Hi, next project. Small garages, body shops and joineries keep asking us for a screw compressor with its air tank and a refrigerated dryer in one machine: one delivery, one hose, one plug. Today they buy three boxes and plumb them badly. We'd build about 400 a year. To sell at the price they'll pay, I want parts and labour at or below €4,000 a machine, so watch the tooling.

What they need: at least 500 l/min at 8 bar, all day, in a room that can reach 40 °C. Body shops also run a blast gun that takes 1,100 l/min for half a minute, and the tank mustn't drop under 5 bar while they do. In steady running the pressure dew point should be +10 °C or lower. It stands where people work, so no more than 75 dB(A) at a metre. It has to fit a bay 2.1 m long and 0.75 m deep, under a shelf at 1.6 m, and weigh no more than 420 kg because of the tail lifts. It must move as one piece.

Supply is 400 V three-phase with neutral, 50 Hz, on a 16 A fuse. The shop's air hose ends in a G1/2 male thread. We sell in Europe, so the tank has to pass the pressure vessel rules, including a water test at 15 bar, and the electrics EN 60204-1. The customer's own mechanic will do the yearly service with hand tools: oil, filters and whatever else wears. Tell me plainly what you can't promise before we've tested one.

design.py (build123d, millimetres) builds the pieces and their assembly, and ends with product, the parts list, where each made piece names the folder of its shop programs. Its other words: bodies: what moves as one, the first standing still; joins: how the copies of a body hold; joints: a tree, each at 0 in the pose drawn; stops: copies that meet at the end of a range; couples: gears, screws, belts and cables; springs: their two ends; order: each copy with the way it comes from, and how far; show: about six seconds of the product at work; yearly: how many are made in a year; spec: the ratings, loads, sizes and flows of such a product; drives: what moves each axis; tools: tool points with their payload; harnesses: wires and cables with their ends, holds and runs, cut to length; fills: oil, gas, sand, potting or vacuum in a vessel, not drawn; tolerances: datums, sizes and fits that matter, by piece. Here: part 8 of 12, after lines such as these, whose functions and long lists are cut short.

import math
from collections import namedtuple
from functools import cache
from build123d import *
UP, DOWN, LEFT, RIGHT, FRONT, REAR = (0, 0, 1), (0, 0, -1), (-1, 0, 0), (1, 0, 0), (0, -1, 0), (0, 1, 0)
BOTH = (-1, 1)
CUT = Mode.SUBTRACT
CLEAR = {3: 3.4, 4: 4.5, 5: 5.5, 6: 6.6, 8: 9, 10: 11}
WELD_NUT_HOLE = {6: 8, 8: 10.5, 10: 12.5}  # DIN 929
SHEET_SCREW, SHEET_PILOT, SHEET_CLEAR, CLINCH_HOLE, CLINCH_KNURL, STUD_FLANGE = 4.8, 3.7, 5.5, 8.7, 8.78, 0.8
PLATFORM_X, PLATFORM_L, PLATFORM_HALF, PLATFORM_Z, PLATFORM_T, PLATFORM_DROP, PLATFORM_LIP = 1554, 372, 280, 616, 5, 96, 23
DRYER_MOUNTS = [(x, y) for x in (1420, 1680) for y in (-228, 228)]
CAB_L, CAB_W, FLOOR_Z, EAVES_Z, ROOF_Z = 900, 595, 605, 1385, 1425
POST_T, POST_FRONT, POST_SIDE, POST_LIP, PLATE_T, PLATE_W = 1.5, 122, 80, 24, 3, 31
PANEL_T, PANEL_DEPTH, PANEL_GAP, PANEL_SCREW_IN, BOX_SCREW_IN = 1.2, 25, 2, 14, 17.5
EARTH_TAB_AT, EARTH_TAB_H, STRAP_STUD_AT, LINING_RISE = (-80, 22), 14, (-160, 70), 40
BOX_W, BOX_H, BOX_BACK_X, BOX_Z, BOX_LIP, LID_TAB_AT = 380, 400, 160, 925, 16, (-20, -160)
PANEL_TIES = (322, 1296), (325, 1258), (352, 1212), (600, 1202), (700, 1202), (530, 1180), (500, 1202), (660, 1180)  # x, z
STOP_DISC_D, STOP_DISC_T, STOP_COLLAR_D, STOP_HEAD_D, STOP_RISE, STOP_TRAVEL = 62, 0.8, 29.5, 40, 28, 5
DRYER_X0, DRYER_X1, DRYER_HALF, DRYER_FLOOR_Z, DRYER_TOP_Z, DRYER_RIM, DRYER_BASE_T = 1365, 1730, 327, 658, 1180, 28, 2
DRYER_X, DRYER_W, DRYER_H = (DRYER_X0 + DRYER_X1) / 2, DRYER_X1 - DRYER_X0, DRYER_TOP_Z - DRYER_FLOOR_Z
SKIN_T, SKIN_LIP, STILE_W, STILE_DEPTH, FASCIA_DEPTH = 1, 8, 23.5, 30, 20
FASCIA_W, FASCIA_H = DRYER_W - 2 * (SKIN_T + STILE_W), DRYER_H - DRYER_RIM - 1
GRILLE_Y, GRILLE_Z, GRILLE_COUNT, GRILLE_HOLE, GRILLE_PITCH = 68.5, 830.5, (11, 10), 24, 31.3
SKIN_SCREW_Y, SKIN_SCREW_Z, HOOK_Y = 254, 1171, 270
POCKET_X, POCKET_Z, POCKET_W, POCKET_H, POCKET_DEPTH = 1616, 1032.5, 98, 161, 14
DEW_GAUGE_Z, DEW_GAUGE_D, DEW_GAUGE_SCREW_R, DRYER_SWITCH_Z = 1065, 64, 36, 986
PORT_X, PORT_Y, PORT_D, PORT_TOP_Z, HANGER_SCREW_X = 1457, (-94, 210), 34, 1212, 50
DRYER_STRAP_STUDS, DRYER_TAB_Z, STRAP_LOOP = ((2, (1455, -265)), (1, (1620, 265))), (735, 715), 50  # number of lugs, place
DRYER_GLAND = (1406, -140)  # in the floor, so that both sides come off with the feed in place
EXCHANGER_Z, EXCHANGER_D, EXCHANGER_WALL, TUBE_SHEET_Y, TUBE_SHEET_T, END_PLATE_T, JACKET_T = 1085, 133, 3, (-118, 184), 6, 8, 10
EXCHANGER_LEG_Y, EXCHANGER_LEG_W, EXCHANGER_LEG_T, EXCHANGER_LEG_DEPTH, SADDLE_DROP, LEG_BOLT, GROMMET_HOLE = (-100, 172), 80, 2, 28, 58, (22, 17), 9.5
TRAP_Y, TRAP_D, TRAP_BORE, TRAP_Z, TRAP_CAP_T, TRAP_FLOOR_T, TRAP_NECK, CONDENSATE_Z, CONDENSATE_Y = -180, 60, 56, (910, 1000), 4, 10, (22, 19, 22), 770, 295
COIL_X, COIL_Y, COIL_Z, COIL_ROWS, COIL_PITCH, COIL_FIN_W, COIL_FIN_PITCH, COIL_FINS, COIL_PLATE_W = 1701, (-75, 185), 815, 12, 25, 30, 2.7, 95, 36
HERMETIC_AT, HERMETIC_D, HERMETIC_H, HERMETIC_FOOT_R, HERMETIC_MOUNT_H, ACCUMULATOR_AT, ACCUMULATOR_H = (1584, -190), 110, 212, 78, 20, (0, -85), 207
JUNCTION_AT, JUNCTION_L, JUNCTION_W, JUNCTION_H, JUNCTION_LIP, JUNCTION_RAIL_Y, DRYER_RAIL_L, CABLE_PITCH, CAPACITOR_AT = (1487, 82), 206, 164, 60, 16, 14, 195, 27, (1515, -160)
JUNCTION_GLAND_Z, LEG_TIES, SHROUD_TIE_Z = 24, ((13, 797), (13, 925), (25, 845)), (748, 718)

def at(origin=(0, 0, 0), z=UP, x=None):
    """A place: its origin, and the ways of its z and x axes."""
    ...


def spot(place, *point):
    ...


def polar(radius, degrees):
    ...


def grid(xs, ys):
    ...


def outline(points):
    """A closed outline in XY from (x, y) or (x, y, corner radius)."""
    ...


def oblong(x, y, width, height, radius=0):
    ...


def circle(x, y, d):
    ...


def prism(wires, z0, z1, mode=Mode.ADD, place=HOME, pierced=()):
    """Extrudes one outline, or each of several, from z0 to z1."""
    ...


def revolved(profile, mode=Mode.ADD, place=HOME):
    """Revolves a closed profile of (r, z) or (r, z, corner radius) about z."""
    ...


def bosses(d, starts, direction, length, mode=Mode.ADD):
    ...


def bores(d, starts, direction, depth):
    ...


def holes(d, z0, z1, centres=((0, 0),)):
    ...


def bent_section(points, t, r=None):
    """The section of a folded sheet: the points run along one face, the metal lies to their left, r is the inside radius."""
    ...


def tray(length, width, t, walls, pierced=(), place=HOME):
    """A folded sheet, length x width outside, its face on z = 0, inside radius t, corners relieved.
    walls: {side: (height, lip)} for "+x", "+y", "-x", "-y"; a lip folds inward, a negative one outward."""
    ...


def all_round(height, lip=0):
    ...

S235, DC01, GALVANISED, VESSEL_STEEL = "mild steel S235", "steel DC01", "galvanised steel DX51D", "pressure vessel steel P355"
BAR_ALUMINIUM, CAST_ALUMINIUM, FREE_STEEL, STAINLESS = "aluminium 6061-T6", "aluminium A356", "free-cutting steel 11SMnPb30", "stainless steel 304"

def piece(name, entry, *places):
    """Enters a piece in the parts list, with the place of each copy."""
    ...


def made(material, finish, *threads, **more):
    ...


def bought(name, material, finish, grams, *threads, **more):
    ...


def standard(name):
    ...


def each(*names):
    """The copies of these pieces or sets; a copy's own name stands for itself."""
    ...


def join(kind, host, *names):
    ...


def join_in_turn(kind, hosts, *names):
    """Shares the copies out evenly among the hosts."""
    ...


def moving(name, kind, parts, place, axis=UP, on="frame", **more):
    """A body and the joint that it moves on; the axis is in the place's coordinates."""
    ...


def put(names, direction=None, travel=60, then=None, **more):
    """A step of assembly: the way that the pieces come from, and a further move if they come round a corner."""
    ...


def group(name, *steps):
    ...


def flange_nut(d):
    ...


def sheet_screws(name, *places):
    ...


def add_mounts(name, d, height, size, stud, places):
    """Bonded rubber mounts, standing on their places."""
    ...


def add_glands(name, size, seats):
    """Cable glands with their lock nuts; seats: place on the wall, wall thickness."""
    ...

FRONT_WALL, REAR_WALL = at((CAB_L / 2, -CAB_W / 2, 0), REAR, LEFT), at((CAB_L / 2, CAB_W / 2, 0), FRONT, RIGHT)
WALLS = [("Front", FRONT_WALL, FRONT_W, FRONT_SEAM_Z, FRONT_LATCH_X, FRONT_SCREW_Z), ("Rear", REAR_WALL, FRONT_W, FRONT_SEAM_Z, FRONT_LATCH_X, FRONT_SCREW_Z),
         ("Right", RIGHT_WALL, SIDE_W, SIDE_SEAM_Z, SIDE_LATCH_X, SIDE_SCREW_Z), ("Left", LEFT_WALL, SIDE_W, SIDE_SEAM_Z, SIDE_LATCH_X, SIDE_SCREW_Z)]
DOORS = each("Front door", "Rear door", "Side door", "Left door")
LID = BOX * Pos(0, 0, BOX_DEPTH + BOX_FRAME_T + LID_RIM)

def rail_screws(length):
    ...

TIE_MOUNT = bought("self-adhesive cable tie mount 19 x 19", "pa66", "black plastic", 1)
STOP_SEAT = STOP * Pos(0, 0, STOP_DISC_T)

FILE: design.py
piece("Panel tie mount", TIE_MOUNT, *[FRONT_WALL * Pos(CAB_L / 2 - x, z, PANEL_T) for x, z in PANEL_TIES])

join("glue", "Control panel", "Panel tie mount")
join("glue", "Controller case", "Display window")
join("press", "Controller case", "Light pipe")
join("solder", "Controller board", "Display")
join("glue", "Controller board", "Keypad")  # by the mat's adhesive back
join("tie", "Key tie", "Stop body", "Door key")
moving("stop button", "slide", ["Stop head"], STOP_SEAT, DOWN, range=[0, STOP_TRAVEL], holds_by=each("Stop body", "Stop head"))  # it also turns, to release

CONTROL_STEPS = [
    group("controller board", put("Controller board"), put("Display", FRONT, 20), put("Keypad", FRONT, 20)),
    group("controller", put("Controller case"), put("Display window", FRONT, 20), put("Light pipe", REAR, 20), put("@controller board", REAR, 40)),
    group("control panel", put("Control panel"), put("@controller", FRONT, 40), put("Controller back", REAR, 30), put("Controller screw", REAR, 40), put("Panel tie mount", REAR, 30),
          put("Stop disc", FRONT, 20), put(["Stop body", "Stop head"], FRONT, 20), put("Stop nut", REAR, 30), put("Stop contacts", REAR, 30)),
]

# ---------------------------------------------------------------- Dryer case

# Its walls seen from inside, as the cabinet's
DRYER_ENDS = [at((DRYER_X, s * (DRYER_HALF - SKIN_T), 0), (0, -s, 0), (s, 0, 0)) for s in BOTH]
DRYER_SIDES = [at((DRYER_X1, 0, 0), LEFT, FRONT), at((DRYER_X0, 0, 0), RIGHT, REAR)]
DRYER_MID_Z = DRYER_FLOOR_Z + DRYER_H / 2
STILES = [end * Pos(s * (FASCIA_W + STILE_W) / 2, DRYER_MID_Z) for end in DRYER_ENDS for s in BOTH]
STILE_FEET = [tuple(spot(stile, 0, 0, 17))[:2] for stile in STILES]
FASCIA_SCREW_Y, FASCIA_SCREW_IN = (-200, 200), 12
HOOKS = [side * Pos(s * HOOK_Y, DRYER_FLOOR_Z, SKIN_T) for side in DRYER_SIDES for s in BOTH]
POCKET = at((POCKET_X, SKIN_T - DRYER_HALF + POCKET_DEPTH, POCKET_Z), FRONT, RIGHT)
DEW_GAUGE, DRYER_SWITCH = POCKET * Pos(0, DEW_GAUGE_Z - POCKET_Z), POCKET * Pos(0, DRYER_SWITCH_Z - POCKET_Z)
DEW_GAUGE_SCREWS = [polar(DEW_GAUGE_SCREW_R, 90 + 120 * k) for k in range(3)]
HANGER_SCREWS = grid([PORT_X + s * HANGER_SCREW_X for s in BOTH], PORT_Y)
HERMETIC = Pos(*HERMETIC_AT, DRYER_FLOOR_Z + HERMETIC_MOUNT_H)
HERMETIC_FEET = [polar(HERMETIC_FOOT_R, 90 + 120 * k) for k in range(3)]
HERMETIC_MOUNTS = [(HERMETIC_AT[0] + x, HERMETIC_AT[1] + y) for x, y in HERMETIC_FEET]
COIL_FEET = [(COIL_X + x, y + s * 14) for y, s in zip(COIL_Y, BOTH) for x in (-9, 9)]
EXCHANGER_LEG_H = EXCHANGER_Z - SADDLE_DROP - DRYER_FLOOR_Z
EXCHANGER_LEGS = [at((PORT_X, y, DRYER_FLOOR_Z), (0, s, 0), (-s, 0, 0)) for y, s in zip(EXCHANGER_LEG_Y, BOTH)]
EXCHANGER_FEET = [tuple(spot(leg, s * LEG_BOLT[0], 0, LEG_BOLT[1]))[:2] for leg in EXCHANGER_LEGS for s in BOTH]
JUNCTION = Pos(*JUNCTION_AT, DRYER_FLOOR_Z)
DRYER_RAIL = JUNCTION * Pos(0, JUNCTION_RAIL_Y, PANEL_T)
JUNCTION_FEET, JUNCTION_RAIL_SCREWS = grid((-40, 40), [-45]), [(x, JUNCTION_RAIL_Y) for x, _ in rail_screws(DRYER_RAIL_L)]
JUNCTION_LID_SCREWS, JUNCTION_EARTH = grid((-50, 50), [s * (JUNCTION_W / 2 - 9) for s in BOTH]), (-28, 56)
JUNCTION_GLANDS = [(size, at((CABLE_PITCH * (k - 3), -JUNCTION_W / 2, JUNCTION_GLAND_Z), FRONT)) for k, size in enumerate((16, 12, 16, 16, 12, 12, 12))]


def make_dryer_base():
    with BuildPart() as base:
        tray(DRYER_W, 2 * DRYER_HALF, DRYER_BASE_T, all_round(DRYER_RIM), place=at(z=DOWN))
        pilots = [tuple(spot(JUNCTION, x, y, 0))[:2] for x, y in JUNCTION_FEET + JUNCTION_RAIL_SCREWS]
        for d, centres in ((CLEAR[8], DRYER_MOUNTS), (WELD_NUT_HOLE[8], [CAPACITOR_AT]), (CLEAR[6], HERMETIC_MOUNTS + EXCHANGER_FEET), (SHEET_CLEAR, STILE_FEET + COIL_FEET), (SHEET_PILOT, pilots),
                           (12.5, [(PORT_X, CONDENSATE_Y)]), (16.5, [DRYER_GLAND])):
            holes(d, -DRYER_BASE_T, 0, [(x - DRYER_X, y) for x, y in centres])
        prism([oblong(spot(hook, 0, 0, 10.5).X - DRYER_X, hook.position.Y, 2.6, 21) for hook in HOOKS], -DRYER_BASE_T, 0, CUT)
    return base.part


def make_dryer_post():
    with BuildPart() as post:
        tray(STILE_W, DRYER_H, PANEL_T, all_round(STILE_DEPTH))
        bores(SHEET_PILOT, [(0, -DRYER_H / 2, 17)], (0, 1, 0), PANEL_T)
        bores(SHEET_PILOT, [(-STILE_W / 2, y, FASCIA_SCREW_IN) for y in FASCIA_SCREW_Y], RIGHT, STILE_W)
    return post.part


def make_dryer_lid():
    width, length = DRYER_W - 2 * SKIN_T, 2 * (DRYER_HALF - SKIN_T)
    with BuildPart() as lid:
        tray(width, length, PANEL_T, all_round(DRYER_RIM), place=at(z=DOWN))
        prism([oblong(a * width / 2, b * length / 2, 2 * STILE_W, 2 * STILE_DEPTH) for a, b in grid(BOTH, BOTH)], -DRYER_RIM, 0, CUT)
        holes(PORT_D + 2, -PANEL_T, 0, [(PORT_X - DRYER_X, y) for y in PORT_Y])
        holes(SHEET_PILOT, -PANEL_T, 0, [(x - DRYER_X, y) for x, y in HANGER_SCREWS])
        bores(SHEET_PILOT, [(-width / 2, s * SKIN_SCREW_Y, SKIN_SCREW_Z - DRYER_TOP_Z) for s in BOTH], RIGHT, width)
    return lid.part


def end_panel(pierced=()):
    """Its origin is at the posts' half height."""
    drop = DRYER_RIM / 2
    tray(FASCIA_W, FASCIA_H, PANEL_T, all_round(FASCIA_DEPTH), [Pos(0, drop) * w for w in pierced], Pos(0, -drop))
    bores(SHEET_CLEAR, [(-FASCIA_W / 2, y, FASCIA_SCREW_IN) for y in FASCIA_SCREW_Y], RIGHT, FASCIA_W)


def make_dryer_fascia():
    with BuildPart() as fascia:
        end_panel([oblong(DRYER_X - POCKET_X, POCKET_Z - DRYER_MID_Z, POCKET_W, POCKET_H, 1)])
    return fascia.part


def make_dryer_back():
    with BuildPart() as back:
        end_panel()
    return back.part


def make_instrument_pocket():
    """The instruments' face is z = 0."""
    y = DEW_GAUGE_Z - POCKET_Z
    cut_outs = [circle(0, y, DEW_GAUGE_D - 3), oblong(0, DRYER_SWITCH_Z - POCKET_Z, 28.5, 22), *[circle(a, y + b, 2.2) for a, b in DEW_GAUGE_SCREWS]]
    with BuildPart() as pocket:
        tray(POCKET_W + 2 * PANEL_T, POCKET_H + 2 * PANEL_T, PANEL_T, all_round(POCKET_DEPTH, -10), cut_outs, Pos(0, 0, -PANEL_T))
    return pocket.part


def make_dryer_side(side):
    """side: 1 for the right panel, -1 for the left one."""
    middle = DRYER_MID_Z + 0.5
    columns, rows = GRILLE_COUNT
    openings = [oblong(-side * GRILLE_Y + (i - (columns - 1) / 2) * GRILLE_PITCH, GRILLE_Z - middle + (j - (rows - 1) / 2) * GRILLE_PITCH, GRILLE_HOLE, GRILLE_HOLE) for i in range(columns) for j in range(rows)]
    openings += [circle(s * SKIN_SCREW_Y, SKIN_SCREW_Z - middle, SHEET_CLEAR) for s in BOTH]
    with BuildPart() as panel:
        tray(2 * DRYER_HALF, DRYER_H - 1, SKIN_T, {"+x": (SKIN_LIP, 0), "-x": (SKIN_LIP, 0)}, openings, Pos(0, 0.5))
    return panel.part


def make_panel_hook():
    with BuildPart() as hook:
        prism(bent_section([(-8, 10), (0, 10), (12, 0), (34, 0)], SKIN_T), -10, 10, place=Plane.YZ.location)
    return hook.part


def make_port_plate():
    with BuildPart() as plate:
        prism(oblong(0, 0, 2 * HANGER_SCREW_X + 22, 64, 30), 0, POST_T, pierced=[circle(0, 0, PORT_D + 0.3), *[circle(s * HANGER_SCREW_X, 0, SHEET_CLEAR) for s in BOTH]])
    return plate.part


def make_dryer_gauge():
    r = DEW_GAUGE_D / 2
    with BuildPart() as gauge:
        revolved([(0, -34), (4, -34), (4, -22), (r - 2, -22, 2), (r - 2, 0), (r, 0), (r, 7, 2), (r - 3, 7), (r - 3, 1), (0, 1)])
        for k in range(3):
            prism(oblong(DEW_GAUGE_SCREW_R - 1.5, 0, 10, 7, 3), 0, 1.5, place=Rot(0, 0, 90 + 120 * k))
        holes(3.2, 0, 1.5, DEW_GAUGE_SCREWS)
    return gauge.part


def make_disc(d, t, *bore):
    with BuildPart() as disc:
        prism(circle(0, 0, d), 0, t, pierced=[circle(0, 0, b) for b in bore])
    return disc.part


def make_switch_housing():
    with BuildPart() as housing:
        prism(oblong(0, 0, 31, 25, 1), 0, 2.2)
        prism(oblong(0, 0, 28.2, 21.7), -17, 0)
        for s in BOTH:
            prism(outline([(s * 14.1, -PANEL_T), (s * 14.8, -PANEL_T), (s * 14.1, -11)]), -5, 5, place=Plane.XZ.location)
        prism(oblong(0, 0, 26.2, 20.3), -6, 2.2, CUT)
        bores(1.3, [(0, -10.6, 1.1)], REAR, 21.2)
        prism([oblong(x, y, 0.8, 6.3) for x, y in grid((0, 10), (-5.5, 5.5))], -26, -17)
    return housing.part


def make_switch_rocker():
    """Its origin is on the pivot."""
    with BuildPart() as rocker:
        prism(outline([(0, 1.6), (12.4, 3.2), (12.7, -2), (-12.7, -2), (-12.4, 3.2)]), -10, 10, place=Plane.XZ.location)
        bosses(1.2, [(0, -10.55, 0)], REAR, 21.1)
    return rocker.part


DRYER_GREY, FASCIA_GREY = "#69718a paint", "#8599a3 paint"
PANEL_GAUGE, ROCKER = "refrigerant gauge 63, panel mounted, -1 to 12 bar", "green snap-in rocker switch with lamp, two poles, 230 V 16 A, for a hole 28.5 x 22"
piece("Dryer base", made(DC01, DRYER_GREY), Pos(DRYER_X, 0, DRYER_FLOOR_Z))
add_mounts("Dryer mount", 40, DRYER_FLOOR_Z - DRYER_BASE_T - PLATFORM_Z, 8, 23, [Pos(x, y, PLATFORM_Z) for x, y in DRYER_MOUNTS])
piece("Dryer mount nut", flange_nut(8), *[at((x, y, z), d) for z, d in ((DRYER_FLOOR_Z, UP), (PLATFORM_Z - PLATFORM_T, DOWN)) for x, y in DRYER_MOUNTS])
piece("Dryer post", made(DC01, DRYER_GREY), *STILES)
sheet_screws("Dryer post screw", *[at((x, y, DRYER_FLOOR_Z - DRYER_BASE_T), DOWN) for x, y in STILE_FEET])
piece("Dryer lid", made(DC01, DRYER_GREY), Pos(DRYER_X, 0, DRYER_TOP_Z))
piece("Dryer fascia", made(DC01, FASCIA_GREY), DRYER_ENDS[0] * Pos(0, DRYER_MID_Z))
piece("Dryer back", made(DC01, DRYER_GREY), DRYER_ENDS[1] * Pos(0, DRYER_MID_Z))
sheet_screws("Fascia screw", *[end * at((s * (FASCIA_W / 2 - PANEL_T), DRYER_MID_Z + y, FASCIA_SCREW_IN), (-s, 0, 0)) for end in DRYER_ENDS for s in BOTH for y in FASCIA_SCREW_Y])
piece("Instrument pocket", made(DC01, "#17181a paint"), POCKET)
piece("Dryer right side", made(DC01, DRYER_GREY), DRYER_SIDES[0] * Pos(0, DRYER_MID_Z))
piece("Dryer left side", made(DC01, DRYER_GREY), DRYER_SIDES[1] * Pos(0, DRYER_MID_Z))
piece("Panel hook", made(DC01, DRYER_GREY), *HOOKS)
sheet_screws("Side screw", *[side * at((s * SKIN_SCREW_Y, SKIN_SCREW_Z, 0), DOWN) for side in DRYER_SIDES for s in BOTH])
piece("Port plate", made(DC01, DRYER_GREY), *[Pos(PORT_X, y, DRYER_TOP_Z) for y in PORT_Y])
sheet_screws("Port plate screw", *[Pos(x, y, DRYER_TOP_Z + POST_T) for x, y in HANGER_SCREWS])
piece("Dryer gauge", bought(PANEL_GAUGE, STAINLESS, "chrome", 120), DEW_GAUGE)
piece("Dryer gauge dial", bought(PANEL_GAUGE, "aluminium", "white paint", 4), DEW_GAUGE * Pos(0, 0, 1))
piece("Dryer gauge pointer", bought(PANEL_GAUGE, "aluminium", "black paint", 0.3), DEW_GAUGE * Pos(0, 0, 1) * Rot(0, 0, 150))
piece("Dryer gauge glass", bought(PANEL_GAUGE, "pc", "clear", 4), DEW_GAUGE * Pos(0, 0, 5))
piece("Gauge screw", standard("TAPPING 2.9x9.5"), *[DEW_GAUGE * Pos(x, y, 1.5) for x, y in DEW_GAUGE_SCREWS])
piece("Switch housing", bought(ROCKER, "pa66", "black plastic", 11.2), DRYER_SWITCH)
piece("Switch rocker", bought(ROCKER, "pc", "#14b48a plastic", 3.8), DRYER_SWITCH * Pos(0, 0, 1.1) * Rot(0, -8, 0))
add_glands("Dryer gland", 16, [(Pos(*DRYER_GLAND, DRYER_FLOOR_Z), DRYER_BASE_T)])

(_, FRONT_STUD), (_, REAR_STUD) = DRYER_STRAP_STUDS
piece("Earth tab", bought("weld-on earth tab 6.3 x 0.8, steel, copper plated", "mild steel", "copper", 1.6),
      *[wall * Pos(0, FLOOR_Z, PANEL_T) * Pos(*EARTH_TAB_AT) for _, wall, *_ in WALLS], LID * at((*LID_TAB_AT, -PANEL_T), DOWN),
      at((FRONT_STUD[0], SKIN_T + PANEL_T - DRYER_HALF, DRYER_TAB_Z[0]), REAR), at((DRYER_X1 - SKIN_T, REAR_STUD[1], DRYER_TAB_Z[1]), LEFT), at((DRYER_X0 + SKIN_T, FRONT_STUD[1], DRYER_TAB_Z[1]), RIGHT))
join_in_turn("weld", [*DOORS, *each("Box lid", "Dryer fascia", "Dryer right side", "Dryer left side")], "Earth tab")
join("weld", "Dryer lid", "Dryer post")
join("weld", "Dryer fascia", "Instrument pocket")  # spot welds, as the hooks
join_in_turn("weld", each("Dryer right side", "Dryer left side"), "Panel hook")
join("glue", "Dryer gauge", "Dryer gauge dial")
join("crimp", "Dryer gauge", "Dryer gauge glass")
join("crimp", "Dryer gauge dial", "Dryer gauge pointer")
join("snap", "Instrument pocket", "Switch housing")
